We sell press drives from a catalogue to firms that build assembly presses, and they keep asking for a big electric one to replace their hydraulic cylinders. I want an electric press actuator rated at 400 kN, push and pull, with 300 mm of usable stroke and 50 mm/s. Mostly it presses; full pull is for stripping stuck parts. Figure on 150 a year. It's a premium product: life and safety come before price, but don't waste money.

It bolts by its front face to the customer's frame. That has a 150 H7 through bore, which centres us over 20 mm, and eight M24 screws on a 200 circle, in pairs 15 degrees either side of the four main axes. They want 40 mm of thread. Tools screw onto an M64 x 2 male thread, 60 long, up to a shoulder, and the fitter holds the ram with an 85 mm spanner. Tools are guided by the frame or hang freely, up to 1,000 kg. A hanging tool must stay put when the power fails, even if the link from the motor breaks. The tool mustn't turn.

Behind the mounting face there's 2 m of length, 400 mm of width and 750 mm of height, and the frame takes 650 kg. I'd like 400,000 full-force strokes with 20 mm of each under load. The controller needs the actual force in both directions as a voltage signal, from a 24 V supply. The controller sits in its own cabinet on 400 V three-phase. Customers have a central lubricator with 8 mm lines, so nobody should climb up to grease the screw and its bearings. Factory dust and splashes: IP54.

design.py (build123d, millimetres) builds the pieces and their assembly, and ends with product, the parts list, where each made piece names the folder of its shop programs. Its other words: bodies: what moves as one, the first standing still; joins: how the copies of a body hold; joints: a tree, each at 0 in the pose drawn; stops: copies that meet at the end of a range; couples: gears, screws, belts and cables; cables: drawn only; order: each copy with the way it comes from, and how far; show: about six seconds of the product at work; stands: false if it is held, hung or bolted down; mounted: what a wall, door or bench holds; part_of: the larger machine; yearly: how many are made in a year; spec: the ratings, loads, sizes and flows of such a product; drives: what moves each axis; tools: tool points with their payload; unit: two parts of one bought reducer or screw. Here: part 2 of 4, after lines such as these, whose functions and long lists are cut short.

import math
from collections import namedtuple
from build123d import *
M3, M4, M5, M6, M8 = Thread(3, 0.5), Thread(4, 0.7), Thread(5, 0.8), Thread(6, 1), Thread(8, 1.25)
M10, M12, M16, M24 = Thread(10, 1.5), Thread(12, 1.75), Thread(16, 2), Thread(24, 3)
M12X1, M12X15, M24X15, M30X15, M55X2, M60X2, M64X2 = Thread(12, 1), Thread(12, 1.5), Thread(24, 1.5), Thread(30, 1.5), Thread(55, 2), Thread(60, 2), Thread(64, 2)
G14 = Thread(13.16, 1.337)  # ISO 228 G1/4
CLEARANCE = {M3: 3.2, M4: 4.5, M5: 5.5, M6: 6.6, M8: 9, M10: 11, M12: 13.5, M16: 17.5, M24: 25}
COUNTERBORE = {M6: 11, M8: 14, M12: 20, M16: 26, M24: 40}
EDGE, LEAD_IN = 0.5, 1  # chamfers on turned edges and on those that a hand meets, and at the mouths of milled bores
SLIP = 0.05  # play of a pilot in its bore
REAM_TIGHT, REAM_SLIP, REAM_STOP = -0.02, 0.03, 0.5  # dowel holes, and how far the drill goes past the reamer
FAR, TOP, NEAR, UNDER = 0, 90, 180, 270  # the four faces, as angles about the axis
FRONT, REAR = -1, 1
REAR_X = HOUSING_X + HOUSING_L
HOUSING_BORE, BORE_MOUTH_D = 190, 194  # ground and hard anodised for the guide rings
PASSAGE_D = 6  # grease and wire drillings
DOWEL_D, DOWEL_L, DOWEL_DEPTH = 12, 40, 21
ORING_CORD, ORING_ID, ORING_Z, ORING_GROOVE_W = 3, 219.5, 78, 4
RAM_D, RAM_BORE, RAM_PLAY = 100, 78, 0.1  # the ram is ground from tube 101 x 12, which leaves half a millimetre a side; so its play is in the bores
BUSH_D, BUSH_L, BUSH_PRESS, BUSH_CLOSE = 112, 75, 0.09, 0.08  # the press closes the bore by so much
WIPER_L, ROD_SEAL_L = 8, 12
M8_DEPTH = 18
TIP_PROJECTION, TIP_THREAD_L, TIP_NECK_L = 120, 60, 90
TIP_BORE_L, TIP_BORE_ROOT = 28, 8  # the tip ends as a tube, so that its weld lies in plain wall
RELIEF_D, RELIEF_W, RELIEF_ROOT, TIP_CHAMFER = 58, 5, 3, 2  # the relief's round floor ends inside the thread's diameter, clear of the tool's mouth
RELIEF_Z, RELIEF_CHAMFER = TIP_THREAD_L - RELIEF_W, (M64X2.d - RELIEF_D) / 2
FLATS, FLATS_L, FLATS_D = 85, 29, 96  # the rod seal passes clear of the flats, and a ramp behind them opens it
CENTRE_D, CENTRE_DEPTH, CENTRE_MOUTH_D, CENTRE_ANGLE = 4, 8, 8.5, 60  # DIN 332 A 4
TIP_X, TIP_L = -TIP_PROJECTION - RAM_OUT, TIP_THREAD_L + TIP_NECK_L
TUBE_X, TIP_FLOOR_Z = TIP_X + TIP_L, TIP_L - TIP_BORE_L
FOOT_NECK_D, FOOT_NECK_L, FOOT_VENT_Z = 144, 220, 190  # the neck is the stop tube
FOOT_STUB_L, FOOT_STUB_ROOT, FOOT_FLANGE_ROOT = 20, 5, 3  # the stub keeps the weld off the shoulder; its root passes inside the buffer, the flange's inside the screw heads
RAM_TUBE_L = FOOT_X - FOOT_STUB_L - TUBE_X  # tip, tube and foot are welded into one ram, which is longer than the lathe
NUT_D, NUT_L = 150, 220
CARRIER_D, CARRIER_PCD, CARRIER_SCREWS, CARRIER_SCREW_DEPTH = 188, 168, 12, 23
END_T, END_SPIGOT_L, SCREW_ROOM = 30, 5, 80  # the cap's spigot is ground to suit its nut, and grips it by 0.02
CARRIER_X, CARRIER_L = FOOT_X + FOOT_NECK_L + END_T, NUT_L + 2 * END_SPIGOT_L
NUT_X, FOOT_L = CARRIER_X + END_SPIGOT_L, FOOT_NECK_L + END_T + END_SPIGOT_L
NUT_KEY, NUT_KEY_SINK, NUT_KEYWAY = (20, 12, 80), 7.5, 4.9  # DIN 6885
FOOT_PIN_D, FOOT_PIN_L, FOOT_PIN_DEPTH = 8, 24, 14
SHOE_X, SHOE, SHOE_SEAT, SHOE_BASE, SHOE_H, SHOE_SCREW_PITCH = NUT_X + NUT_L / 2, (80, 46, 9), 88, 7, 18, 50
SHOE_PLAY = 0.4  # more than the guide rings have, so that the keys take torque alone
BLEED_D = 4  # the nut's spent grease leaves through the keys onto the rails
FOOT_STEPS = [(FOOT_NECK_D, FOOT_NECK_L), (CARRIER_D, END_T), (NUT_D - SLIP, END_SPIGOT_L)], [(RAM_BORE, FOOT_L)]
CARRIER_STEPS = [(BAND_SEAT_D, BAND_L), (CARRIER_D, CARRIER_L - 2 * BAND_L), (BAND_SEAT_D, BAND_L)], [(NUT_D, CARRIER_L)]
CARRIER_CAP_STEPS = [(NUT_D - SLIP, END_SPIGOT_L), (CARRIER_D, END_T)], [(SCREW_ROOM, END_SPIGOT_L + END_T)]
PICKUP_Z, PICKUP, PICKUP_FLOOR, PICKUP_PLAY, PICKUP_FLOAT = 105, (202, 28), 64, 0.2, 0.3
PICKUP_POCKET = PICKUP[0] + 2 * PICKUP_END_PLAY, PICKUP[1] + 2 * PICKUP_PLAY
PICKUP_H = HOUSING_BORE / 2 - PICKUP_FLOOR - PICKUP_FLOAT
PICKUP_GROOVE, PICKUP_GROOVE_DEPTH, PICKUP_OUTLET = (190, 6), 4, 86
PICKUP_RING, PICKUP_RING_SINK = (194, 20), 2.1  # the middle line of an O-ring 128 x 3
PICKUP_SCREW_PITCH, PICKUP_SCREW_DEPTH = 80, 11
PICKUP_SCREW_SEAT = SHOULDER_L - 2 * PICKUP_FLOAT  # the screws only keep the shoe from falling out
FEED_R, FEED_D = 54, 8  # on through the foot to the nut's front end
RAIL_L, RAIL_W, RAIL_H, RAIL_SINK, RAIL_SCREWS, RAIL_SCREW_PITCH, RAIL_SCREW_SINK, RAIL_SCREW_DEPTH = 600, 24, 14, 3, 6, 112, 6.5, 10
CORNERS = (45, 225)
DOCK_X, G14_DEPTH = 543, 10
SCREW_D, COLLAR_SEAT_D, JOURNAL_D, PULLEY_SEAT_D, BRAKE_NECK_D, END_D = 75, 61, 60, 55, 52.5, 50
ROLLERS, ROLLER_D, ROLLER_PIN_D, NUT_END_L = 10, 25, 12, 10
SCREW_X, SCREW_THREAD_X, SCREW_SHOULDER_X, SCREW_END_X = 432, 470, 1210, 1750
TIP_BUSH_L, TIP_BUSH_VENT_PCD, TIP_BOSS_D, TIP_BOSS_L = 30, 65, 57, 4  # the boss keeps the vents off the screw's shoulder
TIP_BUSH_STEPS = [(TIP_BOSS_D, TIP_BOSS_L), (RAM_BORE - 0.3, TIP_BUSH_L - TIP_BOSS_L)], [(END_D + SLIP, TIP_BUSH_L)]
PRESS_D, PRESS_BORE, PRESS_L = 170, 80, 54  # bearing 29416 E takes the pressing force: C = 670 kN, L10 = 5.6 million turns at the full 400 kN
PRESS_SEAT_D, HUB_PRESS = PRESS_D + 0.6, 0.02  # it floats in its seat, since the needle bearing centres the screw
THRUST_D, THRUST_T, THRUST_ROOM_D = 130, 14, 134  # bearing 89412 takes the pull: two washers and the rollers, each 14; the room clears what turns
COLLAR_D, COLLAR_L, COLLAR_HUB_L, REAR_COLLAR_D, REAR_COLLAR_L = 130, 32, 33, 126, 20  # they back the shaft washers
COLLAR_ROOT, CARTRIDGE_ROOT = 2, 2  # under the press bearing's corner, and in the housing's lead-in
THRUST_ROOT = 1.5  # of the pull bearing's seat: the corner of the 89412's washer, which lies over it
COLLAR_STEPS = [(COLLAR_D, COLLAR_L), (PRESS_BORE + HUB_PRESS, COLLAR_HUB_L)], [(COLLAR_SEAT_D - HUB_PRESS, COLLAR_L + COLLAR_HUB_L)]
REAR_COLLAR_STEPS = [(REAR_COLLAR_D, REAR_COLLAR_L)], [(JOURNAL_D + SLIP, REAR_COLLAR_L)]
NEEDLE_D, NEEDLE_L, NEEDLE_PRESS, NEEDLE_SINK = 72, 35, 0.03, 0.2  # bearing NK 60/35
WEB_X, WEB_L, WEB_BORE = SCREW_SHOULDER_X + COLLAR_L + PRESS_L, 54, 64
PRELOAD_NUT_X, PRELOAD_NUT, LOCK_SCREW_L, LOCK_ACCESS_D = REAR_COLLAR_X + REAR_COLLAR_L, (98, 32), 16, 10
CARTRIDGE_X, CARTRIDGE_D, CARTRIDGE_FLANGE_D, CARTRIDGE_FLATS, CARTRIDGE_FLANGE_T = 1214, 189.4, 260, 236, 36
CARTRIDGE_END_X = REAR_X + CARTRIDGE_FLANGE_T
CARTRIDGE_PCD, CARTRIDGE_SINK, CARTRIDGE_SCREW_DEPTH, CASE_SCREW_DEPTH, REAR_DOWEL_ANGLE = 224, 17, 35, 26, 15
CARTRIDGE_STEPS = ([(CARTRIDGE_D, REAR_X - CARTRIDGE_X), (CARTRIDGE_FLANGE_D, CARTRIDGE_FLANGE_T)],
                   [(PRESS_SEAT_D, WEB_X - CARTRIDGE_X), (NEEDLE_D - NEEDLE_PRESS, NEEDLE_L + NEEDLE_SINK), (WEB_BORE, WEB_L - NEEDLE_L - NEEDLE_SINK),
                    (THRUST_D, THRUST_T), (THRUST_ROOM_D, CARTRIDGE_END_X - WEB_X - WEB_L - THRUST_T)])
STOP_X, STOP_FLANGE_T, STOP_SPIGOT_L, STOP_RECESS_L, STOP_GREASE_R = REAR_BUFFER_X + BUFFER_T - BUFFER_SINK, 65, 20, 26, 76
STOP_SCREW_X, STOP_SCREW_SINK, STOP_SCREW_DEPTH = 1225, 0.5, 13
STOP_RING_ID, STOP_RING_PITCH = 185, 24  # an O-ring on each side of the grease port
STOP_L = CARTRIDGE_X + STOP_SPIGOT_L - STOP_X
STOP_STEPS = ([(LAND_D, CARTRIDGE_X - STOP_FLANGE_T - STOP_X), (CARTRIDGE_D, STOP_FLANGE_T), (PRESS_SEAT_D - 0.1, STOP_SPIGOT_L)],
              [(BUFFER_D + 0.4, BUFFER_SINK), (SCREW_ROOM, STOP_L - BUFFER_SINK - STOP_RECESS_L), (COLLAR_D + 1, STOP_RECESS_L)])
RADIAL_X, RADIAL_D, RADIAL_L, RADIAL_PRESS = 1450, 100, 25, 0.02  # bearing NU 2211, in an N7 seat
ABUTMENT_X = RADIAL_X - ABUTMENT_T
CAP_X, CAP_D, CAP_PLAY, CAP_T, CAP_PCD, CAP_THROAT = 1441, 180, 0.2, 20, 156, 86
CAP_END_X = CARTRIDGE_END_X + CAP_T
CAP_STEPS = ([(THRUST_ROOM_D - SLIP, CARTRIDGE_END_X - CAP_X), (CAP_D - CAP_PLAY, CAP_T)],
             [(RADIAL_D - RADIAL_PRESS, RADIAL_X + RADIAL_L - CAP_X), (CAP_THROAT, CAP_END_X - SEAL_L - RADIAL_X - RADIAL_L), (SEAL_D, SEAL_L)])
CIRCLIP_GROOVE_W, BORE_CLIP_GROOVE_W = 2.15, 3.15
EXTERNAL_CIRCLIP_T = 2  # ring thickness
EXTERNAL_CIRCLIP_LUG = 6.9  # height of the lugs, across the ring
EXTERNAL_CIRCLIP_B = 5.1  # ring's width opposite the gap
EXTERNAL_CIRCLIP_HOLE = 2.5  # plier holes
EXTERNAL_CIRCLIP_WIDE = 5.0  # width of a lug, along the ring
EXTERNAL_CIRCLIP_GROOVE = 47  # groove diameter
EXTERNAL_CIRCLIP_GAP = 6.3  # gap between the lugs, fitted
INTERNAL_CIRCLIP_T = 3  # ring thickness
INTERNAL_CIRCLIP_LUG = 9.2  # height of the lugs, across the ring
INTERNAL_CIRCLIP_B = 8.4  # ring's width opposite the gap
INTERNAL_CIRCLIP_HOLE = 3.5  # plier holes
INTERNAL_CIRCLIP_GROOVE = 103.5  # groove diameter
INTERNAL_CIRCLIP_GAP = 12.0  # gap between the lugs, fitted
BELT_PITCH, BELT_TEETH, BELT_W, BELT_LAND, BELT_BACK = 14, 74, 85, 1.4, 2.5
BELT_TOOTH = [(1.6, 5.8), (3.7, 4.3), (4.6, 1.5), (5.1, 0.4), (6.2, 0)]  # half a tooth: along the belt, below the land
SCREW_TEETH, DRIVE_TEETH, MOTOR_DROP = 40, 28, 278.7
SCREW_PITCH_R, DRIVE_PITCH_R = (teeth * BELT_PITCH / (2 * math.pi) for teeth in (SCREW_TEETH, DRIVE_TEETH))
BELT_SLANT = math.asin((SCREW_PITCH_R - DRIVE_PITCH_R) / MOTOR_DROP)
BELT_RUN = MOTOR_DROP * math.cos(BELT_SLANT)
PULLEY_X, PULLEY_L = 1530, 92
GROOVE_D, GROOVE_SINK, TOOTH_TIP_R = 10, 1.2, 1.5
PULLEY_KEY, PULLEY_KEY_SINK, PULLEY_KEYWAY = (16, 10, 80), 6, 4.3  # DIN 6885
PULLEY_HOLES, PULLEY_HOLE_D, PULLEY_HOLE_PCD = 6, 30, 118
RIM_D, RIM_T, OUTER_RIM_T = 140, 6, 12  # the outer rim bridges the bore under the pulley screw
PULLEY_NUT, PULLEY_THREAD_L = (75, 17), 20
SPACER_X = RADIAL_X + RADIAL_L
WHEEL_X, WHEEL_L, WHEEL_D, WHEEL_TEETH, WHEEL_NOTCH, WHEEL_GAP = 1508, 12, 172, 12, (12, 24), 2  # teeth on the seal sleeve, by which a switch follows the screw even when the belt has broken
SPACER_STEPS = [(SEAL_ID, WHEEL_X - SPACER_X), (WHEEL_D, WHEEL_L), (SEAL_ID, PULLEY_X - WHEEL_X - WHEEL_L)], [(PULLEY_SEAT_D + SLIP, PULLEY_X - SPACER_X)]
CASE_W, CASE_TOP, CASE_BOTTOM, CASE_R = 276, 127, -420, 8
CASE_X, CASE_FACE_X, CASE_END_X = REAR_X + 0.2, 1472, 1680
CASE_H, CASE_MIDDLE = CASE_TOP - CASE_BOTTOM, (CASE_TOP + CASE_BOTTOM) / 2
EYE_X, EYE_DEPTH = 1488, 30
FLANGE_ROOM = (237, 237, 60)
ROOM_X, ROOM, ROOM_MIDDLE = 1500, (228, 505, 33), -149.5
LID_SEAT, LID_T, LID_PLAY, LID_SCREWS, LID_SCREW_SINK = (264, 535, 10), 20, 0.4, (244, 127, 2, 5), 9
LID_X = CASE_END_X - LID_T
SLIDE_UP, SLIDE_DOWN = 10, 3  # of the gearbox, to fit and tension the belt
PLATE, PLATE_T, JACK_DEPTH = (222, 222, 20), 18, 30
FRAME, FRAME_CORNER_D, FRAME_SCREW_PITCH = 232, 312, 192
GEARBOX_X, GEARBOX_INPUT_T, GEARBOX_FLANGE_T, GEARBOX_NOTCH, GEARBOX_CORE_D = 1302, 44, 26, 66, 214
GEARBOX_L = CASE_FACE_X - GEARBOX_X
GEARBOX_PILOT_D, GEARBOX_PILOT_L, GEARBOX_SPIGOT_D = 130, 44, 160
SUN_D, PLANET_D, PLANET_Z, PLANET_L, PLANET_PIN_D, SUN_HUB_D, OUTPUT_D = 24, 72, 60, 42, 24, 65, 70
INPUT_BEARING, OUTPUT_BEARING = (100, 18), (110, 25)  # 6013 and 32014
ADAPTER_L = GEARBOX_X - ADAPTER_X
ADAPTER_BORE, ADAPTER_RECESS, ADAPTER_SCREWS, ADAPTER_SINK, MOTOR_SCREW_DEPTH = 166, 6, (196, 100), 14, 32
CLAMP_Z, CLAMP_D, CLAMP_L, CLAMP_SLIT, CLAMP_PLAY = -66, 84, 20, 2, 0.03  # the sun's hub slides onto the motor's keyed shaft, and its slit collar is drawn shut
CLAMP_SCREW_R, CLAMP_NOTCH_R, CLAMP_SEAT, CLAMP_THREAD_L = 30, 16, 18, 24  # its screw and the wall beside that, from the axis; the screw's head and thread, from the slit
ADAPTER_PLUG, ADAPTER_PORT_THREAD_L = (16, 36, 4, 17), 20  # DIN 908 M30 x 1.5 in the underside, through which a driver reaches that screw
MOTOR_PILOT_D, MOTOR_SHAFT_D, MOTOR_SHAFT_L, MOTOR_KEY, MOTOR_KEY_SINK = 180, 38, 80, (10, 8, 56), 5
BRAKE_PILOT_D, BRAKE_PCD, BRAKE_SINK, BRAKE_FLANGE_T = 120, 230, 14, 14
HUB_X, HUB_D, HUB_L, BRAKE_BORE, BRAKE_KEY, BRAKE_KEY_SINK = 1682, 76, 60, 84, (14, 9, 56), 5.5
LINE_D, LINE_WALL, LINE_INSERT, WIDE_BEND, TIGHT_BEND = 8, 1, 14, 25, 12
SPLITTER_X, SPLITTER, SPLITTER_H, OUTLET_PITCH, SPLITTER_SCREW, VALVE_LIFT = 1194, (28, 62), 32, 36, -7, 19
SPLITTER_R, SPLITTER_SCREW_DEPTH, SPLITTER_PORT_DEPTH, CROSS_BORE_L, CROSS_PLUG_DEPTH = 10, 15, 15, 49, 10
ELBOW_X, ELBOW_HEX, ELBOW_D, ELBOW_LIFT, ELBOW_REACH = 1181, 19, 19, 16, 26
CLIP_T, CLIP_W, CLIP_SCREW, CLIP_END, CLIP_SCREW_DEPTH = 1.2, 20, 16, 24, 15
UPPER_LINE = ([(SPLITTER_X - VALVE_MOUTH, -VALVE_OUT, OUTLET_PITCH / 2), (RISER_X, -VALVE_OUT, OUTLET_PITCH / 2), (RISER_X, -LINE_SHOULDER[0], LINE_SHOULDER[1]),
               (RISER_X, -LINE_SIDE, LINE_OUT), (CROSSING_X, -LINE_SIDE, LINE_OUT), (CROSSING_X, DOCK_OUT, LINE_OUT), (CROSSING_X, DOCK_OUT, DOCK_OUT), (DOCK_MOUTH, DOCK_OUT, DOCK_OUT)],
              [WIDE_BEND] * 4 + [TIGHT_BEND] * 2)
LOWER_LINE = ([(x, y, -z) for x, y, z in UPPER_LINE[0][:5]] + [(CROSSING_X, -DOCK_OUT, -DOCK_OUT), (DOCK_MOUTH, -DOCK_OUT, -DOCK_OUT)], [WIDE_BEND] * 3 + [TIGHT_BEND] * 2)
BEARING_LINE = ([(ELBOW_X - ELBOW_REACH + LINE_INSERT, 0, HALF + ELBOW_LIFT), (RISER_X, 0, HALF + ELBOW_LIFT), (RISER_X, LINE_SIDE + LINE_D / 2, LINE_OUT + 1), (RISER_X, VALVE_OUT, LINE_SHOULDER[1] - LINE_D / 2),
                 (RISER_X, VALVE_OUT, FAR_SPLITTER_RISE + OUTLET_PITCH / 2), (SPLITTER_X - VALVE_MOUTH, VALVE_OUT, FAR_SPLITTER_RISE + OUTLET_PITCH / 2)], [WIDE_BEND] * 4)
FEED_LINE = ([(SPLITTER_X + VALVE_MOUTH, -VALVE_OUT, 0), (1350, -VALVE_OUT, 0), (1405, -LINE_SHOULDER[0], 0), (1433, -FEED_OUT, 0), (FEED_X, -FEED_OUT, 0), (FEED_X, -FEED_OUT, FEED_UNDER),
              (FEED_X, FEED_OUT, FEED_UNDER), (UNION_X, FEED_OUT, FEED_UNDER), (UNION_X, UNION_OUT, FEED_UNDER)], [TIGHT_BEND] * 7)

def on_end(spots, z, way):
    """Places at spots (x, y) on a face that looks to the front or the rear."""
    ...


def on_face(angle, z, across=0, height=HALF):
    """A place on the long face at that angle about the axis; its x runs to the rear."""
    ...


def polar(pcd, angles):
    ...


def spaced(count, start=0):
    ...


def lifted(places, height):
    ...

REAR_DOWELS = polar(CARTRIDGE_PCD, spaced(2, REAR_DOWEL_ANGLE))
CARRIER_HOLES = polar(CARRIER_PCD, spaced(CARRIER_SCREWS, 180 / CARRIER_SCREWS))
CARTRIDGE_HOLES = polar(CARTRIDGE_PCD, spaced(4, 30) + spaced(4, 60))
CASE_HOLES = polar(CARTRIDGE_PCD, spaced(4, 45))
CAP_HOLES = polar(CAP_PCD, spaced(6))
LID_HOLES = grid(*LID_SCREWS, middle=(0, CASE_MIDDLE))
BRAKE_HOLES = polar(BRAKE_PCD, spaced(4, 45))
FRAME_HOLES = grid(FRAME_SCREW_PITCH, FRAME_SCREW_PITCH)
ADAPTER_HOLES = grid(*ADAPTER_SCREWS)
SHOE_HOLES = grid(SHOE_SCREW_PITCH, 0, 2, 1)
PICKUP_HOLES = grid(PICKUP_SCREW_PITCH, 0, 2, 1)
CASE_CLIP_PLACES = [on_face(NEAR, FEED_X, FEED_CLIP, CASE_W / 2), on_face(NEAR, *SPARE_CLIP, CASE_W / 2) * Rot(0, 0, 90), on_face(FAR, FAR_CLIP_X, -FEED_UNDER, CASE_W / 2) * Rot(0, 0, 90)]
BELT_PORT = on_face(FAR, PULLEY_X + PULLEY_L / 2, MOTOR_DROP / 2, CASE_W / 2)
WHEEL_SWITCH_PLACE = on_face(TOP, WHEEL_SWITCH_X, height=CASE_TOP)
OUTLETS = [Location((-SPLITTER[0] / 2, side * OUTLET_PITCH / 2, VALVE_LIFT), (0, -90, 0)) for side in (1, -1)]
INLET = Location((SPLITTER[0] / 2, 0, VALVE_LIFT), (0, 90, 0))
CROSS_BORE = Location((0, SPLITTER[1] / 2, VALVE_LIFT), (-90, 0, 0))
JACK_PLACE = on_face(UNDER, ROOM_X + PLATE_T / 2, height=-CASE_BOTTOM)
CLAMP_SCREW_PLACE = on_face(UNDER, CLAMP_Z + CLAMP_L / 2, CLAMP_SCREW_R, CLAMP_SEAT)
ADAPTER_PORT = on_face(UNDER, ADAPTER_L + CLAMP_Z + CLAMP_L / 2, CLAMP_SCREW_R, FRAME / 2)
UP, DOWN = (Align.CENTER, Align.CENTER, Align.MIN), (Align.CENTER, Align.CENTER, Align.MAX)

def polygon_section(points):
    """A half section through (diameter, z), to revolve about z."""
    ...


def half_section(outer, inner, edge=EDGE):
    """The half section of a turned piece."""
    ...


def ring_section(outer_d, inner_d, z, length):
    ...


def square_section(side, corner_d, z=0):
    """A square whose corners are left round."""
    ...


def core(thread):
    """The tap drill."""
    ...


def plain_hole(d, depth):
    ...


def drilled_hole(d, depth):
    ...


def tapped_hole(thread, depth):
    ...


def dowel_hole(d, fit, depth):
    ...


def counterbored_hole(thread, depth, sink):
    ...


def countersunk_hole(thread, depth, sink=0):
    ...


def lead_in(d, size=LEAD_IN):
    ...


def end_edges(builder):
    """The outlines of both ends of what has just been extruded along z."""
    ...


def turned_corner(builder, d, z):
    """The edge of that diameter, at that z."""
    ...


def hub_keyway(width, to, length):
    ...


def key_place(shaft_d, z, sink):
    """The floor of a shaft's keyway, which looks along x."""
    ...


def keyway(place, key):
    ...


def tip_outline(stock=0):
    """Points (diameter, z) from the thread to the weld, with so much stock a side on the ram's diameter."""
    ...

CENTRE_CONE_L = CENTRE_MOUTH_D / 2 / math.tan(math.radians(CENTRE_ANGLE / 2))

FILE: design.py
def make_ram_tip():
    with BuildPart() as tip:
        revolve(polygon_section([(0, 0), *tip_outline(), (0, TIP_L)]), Axis.Z)
        revolve(polygon_section([(M64X2.d, RELIEF_Z - RELIEF_CHAMFER), (RELIEF_D, RELIEF_Z), (RELIEF_D, TIP_THREAD_L), (M64X2.d, TIP_THREAD_L)]), Axis.Z, mode=Mode.SUBTRACT)
        fillet(turned_corner(tip, RELIEF_D, RELIEF_Z) + turned_corner(tip, RELIEF_D, TIP_THREAD_L), RELIEF_ROOT)
        with Locations((0, 0, TIP_L)):
            plain_hole(RAM_BORE, TIP_BORE_L)
        fillet(turned_corner(tip, RAM_BORE, TIP_FLOOR_Z), TIP_BORE_ROOT)
        with Locations(*[on_face(side, TIP_THREAD_L, height=FLATS / 2) for side in (NEAR, FAR)]):
            Box(FLATS_L, RAM_D, RAM_D - FLATS, align=(Align.MIN, Align.CENTER, Align.MIN), mode=Mode.SUBTRACT)
        chamfer(tip.edges().filter_by(Axis.Y).group_by(Axis.Z)[0], EDGE)
        with Locations(*on_end([(0, 0)], 0, FRONT)):  # the welded ram is ground on this centre
            drilled_hole(CENTRE_D, CENTRE_DEPTH)
            Cone(0, CENTRE_MOUTH_D / 2, CENTRE_CONE_L, align=DOWN, mode=Mode.SUBTRACT)
    return tip.part


def make_ram_tube():
    with BuildPart() as tube:
        revolve(ring_section(RAM_D, RAM_BORE, 0, RAM_TUBE_L), Axis.Z)
    return tube.part


FOOT_VENT = on_face(TOP, FOOT_VENT_Z, height=FOOT_NECK_D / 2)
PICKUP_SEATS = [on_face(corner, PICKUP_Z, height=PICKUP_FLOOR) for corner in CORNERS]
FOOT_GREASE_WAYS = [([seat * Pos(PICKUP_OUTLET, 0) for seat in PICKUP_SEATS], PASSAGE_D, PICKUP_FLOOR - FEED_R),  # places, diameter, depth
                    (on_end(polar(2 * FEED_R, CORNERS), FOOT_L, REAR), FEED_D, FOOT_L - PICKUP_Z - PICKUP_OUTLET + PASSAGE_D)]


def make_ram_foot():
    with BuildPart() as foot:
        revolve(half_section(*FOOT_STEPS), Axis.Z)
        revolve(ring_section(RAM_D, RAM_BORE, -FOOT_STUB_L, FOOT_STUB_L + EDGE), Axis.Z)
        fillet(turned_corner(foot, RAM_D, 0), FOOT_STUB_ROOT)
        fillet(turned_corner(foot, FOOT_NECK_D, FOOT_NECK_L), FOOT_FLANGE_ROOT)
        with Locations(*on_end(CARRIER_HOLES, FOOT_NECK_L + END_T, REAR)):
            plain_hole(CLEARANCE[M10], END_T)
        with Locations(*on_end(polar(CARRIER_PCD, [FAR]), FOOT_NECK_L + END_T, REAR)):  # the carrier's pin lines up the grease ways
            plain_hole(CLEARANCE[M8], END_T)
        with Locations(FOOT_VENT):  # the ram's bore breathes into the housing
            plain_hole(PASSAGE_D, FOOT_NECK_D / 2)
        with BuildSketch(*PICKUP_SEATS):
            SlotOverall(*PICKUP_POCKET)
        extrude(amount=PICKUP_H, mode=Mode.SUBTRACT)
        with Locations(*PICKUP_SEATS):
            with Locations(*PICKUP_HOLES):
                tapped_hole(M5, PICKUP_SCREW_DEPTH)
        for places, d, depth in FOOT_GREASE_WAYS:
            with Locations(*places):
                drilled_hole(d, depth)
    return foot.part


def make_grease_shoe():
    with BuildPart() as shoe:
        with BuildSketch():
            SlotOverall(*PICKUP)
        extrude(amount=PICKUP_H)
        with Locations((0, 0, PICKUP_H - HOUSING_BORE / 2)):  # its crown is the bore's
            Cylinder(HOUSING_BORE / 2, PICKUP[0] + 2, rotation=(180, 90, 0), mode=Mode.INTERSECT)
        with BuildSketch(Plane.XY.offset(PICKUP_H)):
            SlotOverall(*PICKUP_GROOVE)
        extrude(amount=-PICKUP_GROOVE_DEPTH, mode=Mode.SUBTRACT)
        with BuildSketch():  # the ring encloses more than the groove, so the grease's own pressure closes the shoe on the bore
            SlotOverall(*[size + ORING_GROOVE_W for size in PICKUP_RING])
            SlotOverall(*[size - ORING_GROOVE_W for size in PICKUP_RING], mode=Mode.SUBTRACT)
        extrude(amount=PICKUP_RING_SINK, mode=Mode.SUBTRACT)
        with Locations(*on_end(PICKUP_HOLES, PICKUP_H, REAR)):
            counterbored_hole(M6, PICKUP_H, PICKUP_H - PICKUP_SCREW_SEAT)
        with Locations((PICKUP_OUTLET, 0, PICKUP_H)):
            plain_hole(PASSAGE_D - 1, PICKUP_H)
    return shoe.part


CARRIER_TURN = 90  # its keyway is uppermost
SHOE_SEATS = [on_face(side - CARRIER_TURN, SHOE_X - CARRIER_X, height=SHOE_SEAT) for side in (NEAR, FAR)]
FOOT_PIN = polar(CARRIER_PCD, [FAR - CARRIER_TURN])


def make_nut_carrier():
    with BuildPart() as carrier:
        revolve(half_section(*CARRIER_STEPS), Axis.Z)
        hub_keyway(NUT_KEY[0], NUT_D / 2 + NUT_KEYWAY, CARRIER_L)
        with Locations(*on_end(CARRIER_HOLES, 0, FRONT), *on_end(CARRIER_HOLES, CARRIER_L, REAR)):
            tapped_hole(M10, CARRIER_SCREW_DEPTH)
        with BuildSketch(*SHOE_SEATS):
            RectangleRounded(*SHOE)
        extrude(amount=SHOE_H, mode=Mode.SUBTRACT)
        with Locations(*SHOE_SEATS):
            plain_hole(BLEED_D, SHOE_SEAT / 2)
            with Locations(*SHOE_HOLES):
                plain_hole(M6.d, SHOE_SEAT / 2)
        with Locations(*on_end(FOOT_PIN, 0, FRONT)):
            dowel_hole(FOOT_PIN_D, REAM_TIGHT, FOOT_PIN_DEPTH)
    return carrier.part


def make_carrier_cap():
    with BuildPart() as cap:
        revolve(half_section(*CARRIER_CAP_STEPS), Axis.Z)
        with Locations(*on_end(CARRIER_HOLES, END_SPIGOT_L + END_T, REAR)):
            plain_hole(CLEARANCE[M10], END_T)
    return cap.part


def make_sliding_key():
    with BuildPart() as shoe:
        with BuildSketch():
            RectangleRounded(SHOE[0] - SLIP, SHOE[1] - SLIP, SHOE[2])
        extrude(amount=SHOE_H)
        with Locations((0, 0, SHOE_BASE)):
            Box(SHOE[0], RAIL_W + SHOE_PLAY, SHOE_H, align=UP, mode=Mode.SUBTRACT)
            plain_hole(BLEED_D, SHOE_BASE)
            with Locations(*SHOE_HOLES):
                countersunk_hole(M6, SHOE_BASE)
        with BuildSketch(Plane.YZ):  # lead-in of the groove
            with Locations((0, SHOE_H)):
                Trapezoid(RAIL_W + SHOE_PLAY + 2 * LEAD_IN, 2 * LEAD_IN, 45, rotation=180, align=(Align.CENTER, Align.MIN))
        extrude(amount=SHOE[0] / 2, both=True, mode=Mode.SUBTRACT)
    return shoe.part


TIP_BUSH_VENTS = on_end(polar(TIP_BUSH_VENT_PCD, spaced(3)), TIP_BUSH_L, REAR)


def make_tip_bush():
    with BuildPart() as bush:
        revolve(half_section(*TIP_BUSH_STEPS), Axis.Z)
        with Locations(*TIP_BUSH_VENTS):  # vent the ram's bore
            plain_hole(PASSAGE_D, TIP_BUSH_L)
    return bush.part


# ---- Bearing pack

STOP_GREASE_WAYS = [(on_face(TOP, ELBOW_X - STOP_X, height=CARTRIDGE_D / 2), CARTRIDGE_D / 2 - STOP_GREASE_R), (Pos(0, STOP_GREASE_R, STOP_L), STOP_L + STOP_X - ELBOW_X)]  # place, depth
STOP_RING_XS = [ELBOW_X + side * STOP_RING_PITCH / 2 for side in (-1, 1)]


def stop_screws(datum_x, d):
    return [on_face(angle, STOP_SCREW_X - datum_x, height=d / 2) for angle in spaced(3, UNDER)]


def make_stop_sleeve():
    with BuildPart() as sleeve:
        revolve(half_section(*STOP_STEPS), Axis.Z)
        for x in STOP_RING_XS:
            revolve(ring_section(CARTRIDGE_D, STOP_RING_ID, x - STOP_X - ORING_GROOVE_W / 2, ORING_GROOVE_W), Axis.Z, mode=Mode.SUBTRACT)
        with Locations(*stop_screws(STOP_X, PRESS_SEAT_D)):
            tapped_hole(M6, STOP_SCREW_DEPTH)
        for place, depth in STOP_GREASE_WAYS:  # from the elbow to the thrust bearings
            with Locations(place):
                drilled_hole(FEED_D, depth)
    return sleeve.part


LOCK_ANGLES = spaced(2, 45)
LOCK_ACCESS = [on_face(angle, PRELOAD_NUT_X + PRELOAD_NUT[1] / 2 - CARTRIDGE_X, height=CARTRIDGE_D / 2) for angle in LOCK_ANGLES]


def make_bearing_cartridge():
    length = CARTRIDGE_END_X - CARTRIDGE_X
    with BuildPart() as cartridge:
        revolve(half_section(*CARTRIDGE_STEPS), Axis.Z)
        fillet(turned_corner(cartridge, CARTRIDGE_D, REAR_X - CARTRIDGE_X), CARTRIDGE_ROOT)
        fillet(turned_corner(cartridge, THRUST_D, WEB_X + WEB_L - CARTRIDGE_X), THRUST_ROOT)
        Box(CARTRIDGE_FLATS, CARTRIDGE_FLATS, length, align=UP, mode=Mode.INTERSECT)
        with Locations(*on_end(CARTRIDGE_HOLES, length, REAR)):
            counterbored_hole(M16, CARTRIDGE_FLANGE_T, CARTRIDGE_SINK)
        with Locations(*on_end(REAR_DOWELS, length, REAR)):
            plain_hole(DOWEL_D + REAM_SLIP, CARTRIDGE_FLANGE_T)
        with Locations(*on_end(CASE_HOLES, length, REAR)):
            tapped_hole(M16, CASE_SCREW_DEPTH)
        with Locations(*on_end(CAP_HOLES, length, REAR)):
            tapped_hole(M8, M8_DEPTH)
        with Locations(*stop_screws(CARTRIDGE_X, CARTRIDGE_D)):
            countersunk_hole(M6, CARTRIDGE_D / 4, STOP_SCREW_SINK)
        with Locations(*LOCK_ACCESS):  # a key reaches the preload nut's lock screws
            plain_hole(LOCK_ACCESS_D, CARTRIDGE_D / 2)
    return cartridge.part


def make_thrust_collar():
    with BuildPart() as collar:
        revolve(half_section(*COLLAR_STEPS), Axis.Z)
        fillet(turned_corner(collar, PRESS_BORE + HUB_PRESS, COLLAR_L), COLLAR_ROOT)
    return collar.part


def make_rear_thrust_collar():
    with BuildPart() as collar:
        revolve(half_section(*REAR_COLLAR_STEPS), Axis.Z)
    return collar.part


def make_bearing_cap():
    with BuildPart() as cap:
        revolve(half_section(*CAP_STEPS), Axis.Z)
        revolve(ring_section(INTERNAL_CIRCLIP_GROOVE, CAP_THROAT, RADIAL_X - CAP_X - BORE_CLIP_GROOVE_W, BORE_CLIP_GROOVE_W), Axis.Z, mode=Mode.SUBTRACT)
        with Locations(*on_end(CAP_HOLES, CAP_END_X - CAP_X, REAR)):
            plain_hole(CLEARANCE[M8], CAP_T)
    return cap.part


def make_seal_sleeve():
    with BuildPart() as sleeve:
        revolve(half_section(*SPACER_STEPS), Axis.Z)
        with PolarLocations(WHEEL_D / 2, WHEEL_TEETH, 180 / WHEEL_TEETH):  # gaps between the teeth
            Box(2 * WHEEL_NOTCH[0], WHEEL_NOTCH[1], PULLEY_X - SPACER_X, align=UP, mode=Mode.SUBTRACT)
    return sleeve.part


# ---- Belt drive

INNER_RIM_BORE, OUTER_RIM_BORE = PULLEY_SEAT_D + 0.4, CLEARANCE[M16]


def pulley_rim(bore, thickness):
    with BuildPart() as rim:
        with BuildSketch():
            Circle(RIM_D / 2)
            Circle(bore / 2, mode=Mode.SUBTRACT)
        extrude(amount=thickness)
    return rim.part


def make_inner_rim():
    return pulley_rim(INNER_RIM_BORE, RIM_T)


def make_outer_rim():
    return pulley_rim(OUTER_RIM_BORE, OUTER_RIM_T)


SLOT_MIDDLE, SLOT_TRAVEL = (SLIDE_UP - SLIDE_DOWN) / 2 - MOTOR_DROP, SLIDE_UP + SLIDE_DOWN
PILOT_SLOT_W = GEARBOX_PILOT_D + 1
EYE_PLACES = [on_face(side, EYE_X, height=CASE_W / 2) for side in (NEAR, FAR)]


def make_belt_case():
    datum = Pos(0, 0, -CASE_X)
    with BuildPart() as case:
        with BuildSketch(Plane.XY.offset(CASE_FACE_X - CASE_X)):
            with Locations((0, CASE_MIDDLE)):
                RectangleRounded(CASE_W, CASE_H, CASE_R)
        extrude(amount=CASE_END_X - CASE_FACE_X)
        chamfer(end_edges(case), EDGE)
        with BuildSketch(Plane.XY.offset(CASE_FACE_X - CASE_X)) as root:  # the front's chamfer ends under the boss
            Rectangle(CASE_W, 2 * CASE_TOP)
            fillet(root.vertices().group_by(Axis.Y)[-1], CASE_R)
        extrude(amount=EDGE)
        with BuildSketch():  # boss behind the housing
            RectangleRounded(CASE_W, 2 * CASE_TOP, CASE_R)
        extrude(amount=CASE_FACE_X - CASE_X)
        chamfer(case.edges().group_by(Axis.Z)[0], EDGE)
        with BuildSketch():
            RectangleRounded(*FLANGE_ROOM)
        extrude(amount=CARTRIDGE_END_X - CASE_X, mode=Mode.SUBTRACT)
        with BuildSketch(datum * Pos(0, ROOM_MIDDLE, ROOM_X)):
            RectangleRounded(*ROOM)
        extrude(amount=CASE_END_X - ROOM_X, mode=Mode.SUBTRACT)
        with BuildSketch(datum * Pos(0, CASE_MIDDLE, LID_X)):
            RectangleRounded(*LID_SEAT)
        extrude(amount=LID_T, mode=Mode.SUBTRACT)
        chamfer(case.edges(Select.LAST).group_by(Axis.Z)[-1], EDGE)
        with BuildSketch(datum * Pos(0, SLOT_MIDDLE, CASE_FACE_X)):  # the gearbox slides in these
            SlotCenterToCenter(SLOT_TRAVEL, PILOT_SLOT_W, 90)
            with Locations(*FRAME_HOLES):
                SlotCenterToCenter(SLOT_TRAVEL, CLEARANCE[M16], 90)
        extrude(amount=ROOM_X - CASE_FACE_X, mode=Mode.SUBTRACT)
        with Locations(datum):
            with Locations(*on_end([(0, 0)], CARTRIDGE_END_X, FRONT)):
                plain_hole(CAP_D, ROOM_X - CARTRIDGE_END_X)
                lead_in(CAP_D)
            with Locations(*on_end(CASE_HOLES, CARTRIDGE_END_X, FRONT)):
                plain_hole(CLEARANCE[M16], ROOM_X - CARTRIDGE_END_X)
            with Locations(*on_end(LID_HOLES, LID_X, REAR)):
                tapped_hole(M8, M8_DEPTH)
            with Locations(*EYE_PLACES):  # for eye bolts DIN 580 M16
                tapped_hole(M16, EYE_DEPTH)
                lead_in(M16.d, EDGE)
            with Locations(*[clip * Pos(CLIP_SCREW, 0) for clip in CASE_CLIP_PLACES]):
                tapped_hole(M6, CLIP_SCREW_DEPTH)
            with Locations(JACK_PLACE):
                plain_hole(CLEARANCE[M10], JACK_DEPTH)
            with Locations(BELT_PORT):
                plain_hole(M24X15.d, CASE_W / 4)
            with Locations(WHEEL_SWITCH_PLACE):
                plain_hole(M12X1.d, CASE_TOP / 4)
    return case.part


def make_case_lid():
    with BuildPart() as lid:
        with BuildSketch():
            with Locations((0, CASE_MIDDLE)):
                RectangleRounded(LID_SEAT[0] - LID_PLAY, LID_SEAT[1] - LID_PLAY, LID_SEAT[2])
        extrude(amount=LID_T)
        chamfer(end_edges(lid), EDGE)
        with Locations((0, 0, LID_T)):
            plain_hole(BRAKE_PILOT_D, LID_T)
            lead_in(BRAKE_PILOT_D)
        with Locations(*on_end(LID_HOLES, LID_T, REAR)):
            counterbored_hole(M8, LID_T, LID_SCREW_SINK)
            lead_in(COUNTERBORE[M8], EDGE)
        with Locations(*on_end(BRAKE_HOLES, LID_T, REAR)):
            plain_hole(M12.d, LID_T)
    return lid.part


PLATE_JACK = on_face(UNDER, PLATE_T / 2, height=PLATE[1] / 2)


def make_tension_plate():
    with BuildPart() as plate:
        with BuildSketch():
            RectangleRounded(*PLATE)
        extrude(amount=PLATE_T)
        with Locations(*on_end([(0, 0)], 0, FRONT)):
            plain_hole(GEARBOX_PILOT_D, PLATE_T)
            lead_in(GEARBOX_PILOT_D)
        with Locations(*on_end(FRAME_HOLES, 0, FRONT)):
            plain_hole(M16.d, PLATE_T)
        with Locations(PLATE_JACK):
            tapped_hole(M10, JACK_DEPTH)
    return plate.part


def make_motor_adapter():
    with BuildPart() as adapter:
        extrude(square_section(FRAME, FRAME_CORNER_D), ADAPTER_L)
        with Locations(*on_end([(0, 0)], 0, FRONT)):
            plain_hole(ADAPTER_BORE, ADAPTER_L - ADAPTER_RECESS)
            plain_hole(MOTOR_PILOT_D, ADAPTER_RECESS)
            lead_in(MOTOR_PILOT_D)
        with Locations((0, 0, ADAPTER_L)):
            plain_hole(GEARBOX_SPIGOT_D, ADAPTER_RECESS)
            lead_in(GEARBOX_SPIGOT_D)
        with Locations(*on_end(FRAME_HOLES, 0, FRONT)):
            tapped_hole(M16, MOTOR_SCREW_DEPTH)
        with Locations(*on_end(ADAPTER_HOLES, 0, FRONT)):
            counterbored_hole(M12, ADAPTER_L, ADAPTER_SINK)
        with Locations(ADAPTER_PORT):
            plain_hole(M30X15.d, ADAPTER_PORT_THREAD_L)
            plain_hole(core(M30X15), FRAME / 2)
    return adapter.part


# ---- Grease lines

def make_distributor():
    with BuildPart() as block:
        Box(*SPLITTER, SPLITTER_H, align=UP)
        fillet(block.edges().filter_by(Axis.X).group_by(Axis.Z)[-1], SPLITTER_R)
        with Locations(*OUTLETS):
            tapped_hole(G14, SPLITTER_PORT_DEPTH)
        with Locations(INLET):
            tapped_hole(G14, G14_DEPTH)
            drilled_hole(PASSAGE_D, SPLITTER_PORT_DEPTH)
        with Locations(CROSS_BORE):
            plain_hole(M6.d, CROSS_PLUG_DEPTH)
            drilled_hole(core(M6), CROSS_BORE_L)
        with Locations((SPLITTER_SCREW, 0, SPLITTER_H)):
            countersunk_hole(M5, SPLITTER_H)
    return block.part


def grease_line(corners, radii):
    """A bent tube that starts at the origin."""
    points = [Vector(corner) - Vector(corners[0]) for corner in corners]
    with BuildPart() as tube:
        with BuildLine() as path:
            start = points[0]
            for before, corner, after, radius in zip(points, points[1:], points[2:], radii):
                into, out = (corner - before).normalized(), (after - corner).normalized()
                lead = radius * math.tan(math.radians(into.get_angle(out)) / 2)
                Line(start, corner - into * lead)
                start = corner + out * lead
                TangentArc(corner - into * lead, start, tangent=into)
            Line(start, points[-1])
        with BuildSketch(Plane((0, 0, 0), z_dir=points[1])):
            Circle(LINE_D / 2)
            Circle(LINE_D / 2 - LINE_WALL, mode=Mode.SUBTRACT)
        sweep(path=path.wire())
    return tube.part

def make_upper_line():
    return grease_line(*UPPER_LINE)


def make_lower_line():
    return grease_line(*LOWER_LINE)


def make_bearing_line():
    return grease_line(*BEARING_LINE)


def make_feed_line():
    return grease_line(*FEED_LINE)


# ---- Bought: roller screw, bearings and seals

def make_ring(outer_d, inner_d, length, edge=0):
    with BuildPart() as ring:
        revolve(half_section([(outer_d, length)], [(inner_d, length)], edge), Axis.Z)
    return ring.part


SCREW_KEY = key_place(PULLEY_SEAT_D, PULLEY_X + PULLEY_L / 2 - SCREW_X, PULLEY_KEY_SINK)
HUB_KEY = key_place(END_D, HUB_X + HUB_L / 2 - SCREW_X, BRAKE_KEY_SINK)
PULLEY_THREAD_X = PULLEY_X + PULLEY_L + PULLEY_THREAD_L


def make_spindle():
    ends = [SCREW_X, SCREW_THREAD_X, SCREW_SHOULDER_X, SCREW_SHOULDER_X + COLLAR_L + COLLAR_HUB_L, ABUTMENT_X, PULLEY_THREAD_X, HUB_X, SCREW_END_X]
    sizes = [END_D, SCREW_D, COLLAR_SEAT_D, JOURNAL_D, PULLEY_SEAT_D, BRAKE_NECK_D, END_D]
    with BuildPart() as spindle:
        revolve(half_section([(d, b - a) for d, a, b in zip(sizes, ends, ends[1:])], [], 0.3), Axis.Z)
        for x in (SCREW_THREAD_X - TIP_BUSH_L - CIRCLIP_GROOVE_W, HUB_X + HUB_L):
            revolve(ring_section(END_D, EXTERNAL_CIRCLIP_GROOVE, x - SCREW_X, CIRCLIP_GROOVE_W), Axis.Z, mode=Mode.SUBTRACT)
        for place, key in ((SCREW_KEY, PULLEY_KEY), (HUB_KEY, BRAKE_KEY)):
            extrude(keyway(place, key), key[1], mode=Mode.SUBTRACT)
    return spindle.part


NUT_KEY_PLACE = key_place(NUT_D, NUT_L / 2, NUT_KEY_SINK)
NUT_BORE, ROLLER_PCD = SCREW_D + 2 * ROLLER_D, SCREW_D + ROLLER_D
CAGE_T, RING_GEAR_D, RING_GEAR_L, GREASE_ROOM = 10, 136, 18, (120, 4)
ROLLER_L = NUT_L - 2 * (NUT_END_L + CAGE_T)


def make_roller_nut():
    end = [(SCREW_D + 0.4, NUT_END_L - GREASE_ROOM[1]), GREASE_ROOM, (NUT_BORE, CAGE_T), (RING_GEAR_D, RING_GEAR_L)]  # wiper, grease room, cage and ring gear
    with BuildPart() as nut:
        revolve(half_section([(NUT_D - 0.03, NUT_L)], end + [(NUT_BORE, ROLLER_L - 2 * RING_GEAR_L)] + end[::-1]), Axis.Z)
        extrude(keyway(NUT_KEY_PLACE, NUT_KEY), NUT_KEY[1], mode=Mode.SUBTRACT)
        with Locations(*on_end(polar(2 * FEED_R, [corner - CARRIER_TURN for corner in CORNERS]), 0, FRONT)):  # grease in
            plain_hole(PASSAGE_D, NUT_END_L)
        with Locations(*[Pos(0, 0, -END_SPIGOT_L) * seat for seat in SHOE_SEATS]):  # and out
            plain_hole(BLEED_D, SHOE_SEAT / 2)
    return nut.part


def make_roller():
    with BuildPart() as roller:
        revolve(half_section([(ROLLER_PIN_D, CAGE_T), (ROLLER_D - 0.1, ROLLER_L), (ROLLER_PIN_D, CAGE_T)], []), Axis.Z)
    return roller.part


def make_roller_cage():
    with BuildPart() as cage:
        with BuildSketch():
            Circle(NUT_BORE / 2)
            Circle(SCREW_ROOM / 2, mode=Mode.SUBTRACT)
            with PolarLocations(ROLLER_PCD / 2, ROLLERS):
                Circle(ROLLER_PIN_D / 2, mode=Mode.SUBTRACT)
        extrude(amount=CAGE_T)
    return cage.part


PRESS_PCD, PRESS_ROLLER_Z, PRESS_ROLLER, PRESS_ROLLERS = 126, 28, (20, 28), 14  # straight rollers between cones at 45 degrees
PRESS_WASHER_D, PRESS_RACE_BORE = 147, 116


def by_roller(along, across):
    """(diameter, z) from a roller's middle: outward along its axis, and across it toward the housing washer."""
    return PRESS_PCD + (along + across) * math.sqrt(2), PRESS_ROLLER_Z + (across - along) / math.sqrt(2)


def make_press_shaft_washer():
    radius, half = PRESS_ROLLER[0] / 2, PRESS_ROLLER[1] / 2
    rib, inner = by_roller(half + 0.5, 0), by_roller(-half - 3, -radius)
    with BuildPart() as washer:
        revolve(polygon_section([(PRESS_BORE + 4, 0), (COLLAR_D, 0), (PRESS_WASHER_D, (PRESS_WASHER_D - COLLAR_D) / 2), (PRESS_WASHER_D, rib[1]), rib,
                                 by_roller(half + 0.5, -radius), inner, (PRESS_BORE, inner[1]), (PRESS_BORE, 2)]), Axis.Z)
    return washer.part


def make_press_rollers():
    half = PRESS_ROLLER[1] / 2
    with BuildPart() as rollers:
        revolve(polygon_section([by_roller(-half - 2, 1), by_roller(half + 2, 1), by_roller(half + 2, 4), by_roller(-half - 2, 4)]), Axis.Z)  # cage
        with Locations((0, 0, PRESS_ROLLER_Z)):
            with PolarLocations(PRESS_PCD / 2, PRESS_ROLLERS):
                Cylinder(PRESS_ROLLER[0] / 2, PRESS_ROLLER[1], rotation=(0, -45, 0))
    return rollers.part


def make_press_housing_washer():
    radius = PRESS_ROLLER[0] / 2
    outer, inner = by_roller(PRESS_ROLLER[1] / 2 - 3, radius), by_roller(-PRESS_ROLLER[1] / 2 - 2, radius)
    with BuildPart() as washer:
        revolve(polygon_section([(PRESS_RACE_BORE, PRESS_L), (PRESS_D - 4, PRESS_L), (PRESS_D, PRESS_L - 2), (PRESS_D, outer[1]), outer, inner, (PRESS_RACE_BORE, inner[1])]), Axis.Z)
    return washer.part


def make_thrust_rollers():
    with BuildPart() as rollers:
        revolve(ring_section(THRUST_D - 3, JOURNAL_D + 1, THRUST_T / 4, THRUST_T / 2), Axis.Z)
        with Locations((0, 0, THRUST_T / 2)):
            with PolarLocations((THRUST_D + JOURNAL_D) / 4, 13):
                Cylinder(THRUST_T / 2, 26, rotation=(0, 90, 0))
    return rollers.part


def make_needles():
    with BuildPart() as needles:
        revolve(ring_section(JOURNAL_D + 5, JOURNAL_D + 2, 3, NEEDLE_L - 6), Axis.Z)
        with Locations((0, 0, NEEDLE_L / 2)):
            with PolarLocations(JOURNAL_D / 2 + 1.75, 30):
                Cylinder(1.75, NEEDLE_L - 10)
    return needles.part


def make_needle_ring():
    with BuildPart() as ring:
        revolve(half_section([(NEEDLE_D, NEEDLE_L)], [(JOURNAL_D + 3, 2.5), (JOURNAL_D + 7, NEEDLE_L - 5), (JOURNAL_D + 3, 2.5)], 0.3), Axis.Z)
    return ring.part


RADIAL_RACE_D, RADIAL_ROLLER_D = 66, 12


def make_radial_outer_ring():
    race = RADIAL_RACE_D + 2 * RADIAL_ROLLER_D
    with BuildPart() as ring:
        revolve(half_section([(RADIAL_D, RADIAL_L)], [(race - 5, 3.5), (race, RADIAL_L - 7), (race - 5, 3.5)]), Axis.Z)
    return ring.part


def make_radial_rollers():
    pcd = RADIAL_RACE_D + RADIAL_ROLLER_D
    with BuildPart() as rollers:
        revolve(ring_section(pcd + 3, pcd - 3, 2, RADIAL_L - 4), Axis.Z)
        with Locations((0, 0, RADIAL_L / 2)):
            with PolarLocations(pcd / 2, 16):
                Cylinder(RADIAL_ROLLER_D / 2, RADIAL_L - 7.2)
    return rollers.part


LOCK_PLACES = [on_face(angle, PRELOAD_NUT[1] / 2, height=JOURNAL_D / 2) for angle in LOCK_ANGLES]  # where the lock screws bear


def make_locknut(thread, size, locks=()):
    with BuildPart() as nut:
        revolve(half_section([size], [(thread.d, size[1])]), Axis.Z)
        with PolarLocations(size[0] / 2, 4):
            Box(6, 8, size[1], align=UP, mode=Mode.SUBTRACT)
        if locks:
            with Locations(*lifted(locks, size[0] / 4)):
                plain_hole(M8.d, size[0] / 2)
    return nut.part


def make_lip_seal(outer_d, inner_d, length):
    """Its lip looks to the front."""
    wall = (outer_d - inner_d) / 4
    with BuildPart() as seal:
        revolve(polygon_section([(outer_d, 0), (outer_d, length), (inner_d + wall, length), (inner_d, 0.25 * length), (inner_d + wall / 2, 0), (inner_d + 1.5 * wall, 0),
                                 (inner_d + 2.2 * wall, 0.7 * length), (outer_d - wall, 0.7 * length), (outer_d - wall, 0)]), Axis.Z)
    return seal.part


def make_wiper():
    with BuildPart() as wiper:
        revolve(polygon_section([(BUSH_D, 0), (BUSH_D, WIPER_L), (RAM_D + 2, WIPER_L), (RAM_D + 2, 2), (RAM_D, -1), (RAM_D, -2), (RAM_D + 2, -2), (RAM_D + 5, 0)]), Axis.Z)
    return wiper.part


def make_o_ring(bore):
    with BuildPart() as ring:
        Torus((bore + ORING_CORD) / 2, ORING_CORD / 2)
    return ring.part


def make_shoe_ring():
    """An O-ring as it lies in the shoe's groove."""
    half, end = PICKUP_RING[1] / 2, (PICKUP_RING[0] - PICKUP_RING[1]) / 2
    with BuildPart() as ring:
        with BuildLine() as path:
            Line((0, -half), (end, -half))
            ThreePointArc((end, -half), (end + half, 0), (end, half))
            Line((end, half), (-end, half))
            ThreePointArc((-end, half), (-end - half, 0), (-end, -half))
            Line((-end, -half), (0, -half))
        with BuildSketch(Plane.YZ):
            with Locations((-half, 0)):
                Circle(ORING_CORD / 2)
        sweep(path=path.wire())
    return ring.part


def make_external_circlip_ring():
    inner = EXTERNAL_CIRCLIP_GROOVE / 2  # it sits on the groove's floor
    across = EXTERNAL_CIRCLIP_GAP / 2 + EXTERNAL_CIRCLIP_WIDE / 2  # from the middle to a plier hole
    with BuildPart() as ring:
        with BuildSketch() as flat:
            with Locations((0, 0.2 * EXTERNAL_CIRCLIP_B)):
                Circle(inner + 0.8 * EXTERNAL_CIRCLIP_B)  # off centre: the ring thins towards its lugs
            with Locations((-across, -0.6 * inner), (across, -0.6 * inner)):
                Rectangle(EXTERNAL_CIRCLIP_WIDE, inner + EXTERNAL_CIRCLIP_LUG, align=(Align.CENTER, Align.MAX))
            Circle(inner + EXTERNAL_CIRCLIP_LUG, mode=Mode.INTERSECT)
            Circle(inner, mode=Mode.SUBTRACT)
            Rectangle(EXTERNAL_CIRCLIP_GAP, inner + 2 * EXTERNAL_CIRCLIP_LUG, align=(Align.CENTER, Align.MAX), mode=Mode.SUBTRACT)
            fillet(flat.vertices(), 0.15 * EXTERNAL_CIRCLIP_B)
            down = math.sqrt((inner + EXTERNAL_CIRCLIP_LUG - EXTERNAL_CIRCLIP_HOLE) ** 2 - across**2)
            with Locations((-across, -down), (across, -down)):
                Circle(EXTERNAL_CIRCLIP_HOLE / 2, mode=Mode.SUBTRACT)  # for the pliers
        extrude(amount=EXTERNAL_CIRCLIP_T)
    return ring.part


def make_internal_circlip_ring():
    outer = INTERNAL_CIRCLIP_GROOVE / 2  # it presses on the groove's floor
    reach, across = outer - INTERNAL_CIRCLIP_LUG + INTERNAL_CIRCLIP_HOLE, INTERNAL_CIRCLIP_GAP / 2 + INTERNAL_CIRCLIP_HOLE  # a plier hole from the middle of the ring, and of the gap
    turn = math.asin(across / reach)
    with BuildPart() as ring:
        with BuildSketch() as flat:
            Circle(outer + INTERNAL_CIRCLIP_B)
            with Locations((0, -0.2 * INTERNAL_CIRCLIP_B)):
                Circle(outer - 0.8 * INTERNAL_CIRCLIP_B, mode=Mode.SUBTRACT)  # off centre: the ring thins towards its lugs
            with Locations(Location((0, 0, 0), (0, 0, math.degrees(turn)))):
                with Locations((-INTERNAL_CIRCLIP_GAP / 4, -outer)):
                    Rectangle(2 * INTERNAL_CIRCLIP_HOLE + INTERNAL_CIRCLIP_GAP / 2, 2 * INTERNAL_CIRCLIP_LUG)
            mirror(about=Plane.YZ)
            Circle(outer, mode=Mode.INTERSECT)
            Rectangle(INTERNAL_CIRCLIP_GAP, 2 * outer, align=(Align.CENTER, Align.MAX), mode=Mode.SUBTRACT)
            fillet(flat.vertices(), 0.2 * INTERNAL_CIRCLIP_B)
            with Locations(*[(side * across, -reach * math.cos(turn)) for side in (-1, 1)]):
                Circle(INTERNAL_CIRCLIP_HOLE / 2, mode=Mode.SUBTRACT)  # for the pliers
        extrude(amount=INTERNAL_CIRCLIP_T)
    return ring.part


def make_key(size):
    with BuildPart() as key:
        extrude(keyway(Plane.XY, size), size[1])
    return key.part


# ---- Bought: pulleys, belt, gearbox, motor and brake

def make_pulley(outer_d, teeth, holes=0):
    with BuildPart() as wheel:
        with BuildSketch() as section:
            Circle(outer_d / 2)
            with PolarLocations(outer_d / 2 - GROOVE_SINK, teeth):
                Circle(GROOVE_D / 2, mode=Mode.SUBTRACT)
            fillet(section.vertices().filter_by(lambda v: abs(math.hypot(v.X, v.Y) - outer_d / 2) < 0.01), TOOTH_TIP_R)
            Circle(PULLEY_SEAT_D / 2, mode=Mode.SUBTRACT)
            if holes:
                with PolarLocations(PULLEY_HOLE_PCD / 2, holes, 180 / holes):
                    Circle(PULLEY_HOLE_D / 2, mode=Mode.SUBTRACT)
        extrude(amount=PULLEY_L)
        with Locations(*on_end([(0, 0)], 0, FRONT), (0, 0, PULLEY_L)):
            lead_in(PULLEY_SEAT_D)
        hub_keyway(PULLEY_KEY[0], PULLEY_SEAT_D / 2 + PULLEY_KEYWAY, PULLEY_L)
    return wheel.part


def belt_point(s, h):
    """The point that lies s along the belt from where it leaves the screw's pulley, and h outside the cords."""
    r1, r2, a = SCREW_PITCH_R, DRIVE_PITCH_R, BELT_SLANT
    wrap = r2 * (math.pi - 2 * a)
    if s < BELT_RUN:
        return (r1 + h) * math.sin(a) + s * math.cos(a), (r1 + h) * math.cos(a) - s * math.sin(a)
    if s < BELT_RUN + wrap:
        t = math.pi / 2 - a - (s - BELT_RUN) / r2
        return MOTOR_DROP + (r2 + h) * math.cos(t), (r2 + h) * math.sin(t)
    s -= BELT_RUN + wrap
    if s < BELT_RUN:
        return MOTOR_DROP + (r2 + h) * math.sin(a) - s * math.cos(a), -(r2 + h) * math.cos(a) - s * math.sin(a)
    t = a - math.pi / 2 - (s - BELT_RUN) / r1
    return (r1 + h) * math.cos(t), (r1 + h) * math.sin(t)


def make_belt():
    tooth = [(-u, depth) for u, depth in BELT_TOOTH[::-1]] + BELT_TOOTH
    (x1, y1), (x2, y2) = belt_point(0, BELT_BACK), belt_point(BELT_RUN, BELT_BACK)
    with BuildPart() as belt:
        with BuildLine() as back:
            Line((x1, y1), (x2, y2))
            ThreePointArc((x2, y2), (MOTOR_DROP + DRIVE_PITCH_R + BELT_BACK, 0), (x2, -y2))
            Line((x2, -y2), (x1, -y1))
            ThreePointArc((x1, -y1), (-SCREW_PITCH_R - BELT_BACK, 0), (x1, y1))
        teeth = Wire.make_polygon([belt_point((k + 0.5) * BELT_PITCH + u, -BELT_LAND - depth) for k in range(BELT_TEETH) for u, depth in tooth])
        extrude(Face(back.wire(), [teeth]), BELT_W, dir=(0, 0, 1))
    return belt.part


ADAPTER_SCREW_DEPTH, OUTPUT_BEARING_ZS = 26, (134, 186)
OUTPUT_END = PULLEY_X + PULLEY_L - 1 - GEARBOX_X
OUTPUT_KEY = key_place(PULLEY_SEAT_D, PULLEY_X + PULLEY_L / 2 - GEARBOX_X, PULLEY_KEY_SINK)
OUTPUT_THREAD_L = 38
PLANET_SPOTS = polar(SUN_D + PLANET_D, spaced(3))


def make_gearbox_housing():
    neck = GEARBOX_L - GEARBOX_INPUT_T - GEARBOX_FLANGE_T
    with BuildPart() as housing:
        extrude(square_section(FRAME, FRAME_CORNER_D), GEARBOX_L)
        with BuildSketch(Plane.XY.offset(GEARBOX_INPUT_T)):  # the corners are open for the screws
            with GridLocations(FRAME, FRAME, 2, 2):
                Rectangle(FRAME - 2 * GEARBOX_NOTCH, FRAME - 2 * GEARBOX_NOTCH)
            Circle(GEARBOX_CORE_D / 2, mode=Mode.SUBTRACT)
        extrude(amount=neck, mode=Mode.SUBTRACT)
        Cylinder((GEARBOX_SPIGOT_D - SLIP) / 2, ADAPTER_RECESS - 1, align=DOWN)
        with Locations((0, 0, GEARBOX_L)):
            Cylinder((GEARBOX_PILOT_D - SLIP) / 2, GEARBOX_PILOT_L, align=UP)
        with Locations((0, 0, GEARBOX_L + GEARBOX_PILOT_L)):
            plain_hole(OUTPUT_D + 2, GEARBOX_L + GEARBOX_PILOT_L + ADAPTER_RECESS)
        revolve(ring_section(INPUT_BEARING[0], OUTPUT_D, 0, INPUT_BEARING[1]), Axis.Z, mode=Mode.SUBTRACT)
        revolve(ring_section(SUN_D + 2 * PLANET_D, OUTPUT_D, GEARBOX_INPUT_T, 2 * PLANET_L), Axis.Z, mode=Mode.SUBTRACT)  # ring gear
        for z in OUTPUT_BEARING_ZS:
            revolve(ring_section(OUTPUT_BEARING[0], OUTPUT_D, z, OUTPUT_BEARING[1]), Axis.Z, mode=Mode.SUBTRACT)
        with Locations(*on_end(FRAME_HOLES, 0, FRONT)):  # the driver passes the input flange too
            plain_hole(CLEARANCE[M16], GEARBOX_L)
        with Locations(*on_end(ADAPTER_HOLES, 0, FRONT)):
            plain_hole(M12.d, ADAPTER_SCREW_DEPTH)
    return housing.part


def make_gearbox_sun():
    with BuildPart() as sun:
        with Locations((0, 0, CLAMP_Z)):
            Cylinder(SUN_HUB_D / 2, INPUT_BEARING[1] + 10 - CLAMP_Z, align=UP)
            Cylinder(CLAMP_D / 2, CLAMP_L, align=UP)
            Cylinder((MOTOR_SHAFT_D + CLAMP_PLAY) / 2, -CLAMP_Z, align=UP, mode=Mode.SUBTRACT)
            hub_keyway(MOTOR_KEY[0], MOTOR_SHAFT_D / 2 + 3.3, -CLAMP_Z)
            Box(CLAMP_D / 2, CLAMP_SLIT, CLAMP_L, align=(Align.MAX, Align.CENTER, Align.MIN), mode=Mode.SUBTRACT)  # the slit lies opposite the keyway
            with Locations((0, 0, CLAMP_L)):  # a cross slit frees both jaws
                Box(CLAMP_D / 2, CLAMP_D, CLAMP_SLIT, align=(Align.MAX, Align.CENTER, Align.MIN), mode=Mode.SUBTRACT)
            with Locations((-CLAMP_NOTCH_R, -CLAMP_SEAT)):  # seat of the screw's head
                Box(CLAMP_D / 2, CLAMP_D / 2, CLAMP_L, align=(Align.MAX, Align.MAX, Align.MIN), mode=Mode.SUBTRACT)
        with Locations(*on_end([(0, 0)], CLAMP_Z, FRONT)):
            lead_in(MOTOR_SHAFT_D + CLAMP_PLAY)
        with Locations(CLAMP_SCREW_PLACE):
            plain_hole(CLEARANCE[M8], CLAMP_SEAT)
            plain_hole(M8.d, CLAMP_D)
        Cylinder(SUN_D / 2, PLANET_Z + PLANET_L, align=UP)
    return sun.part
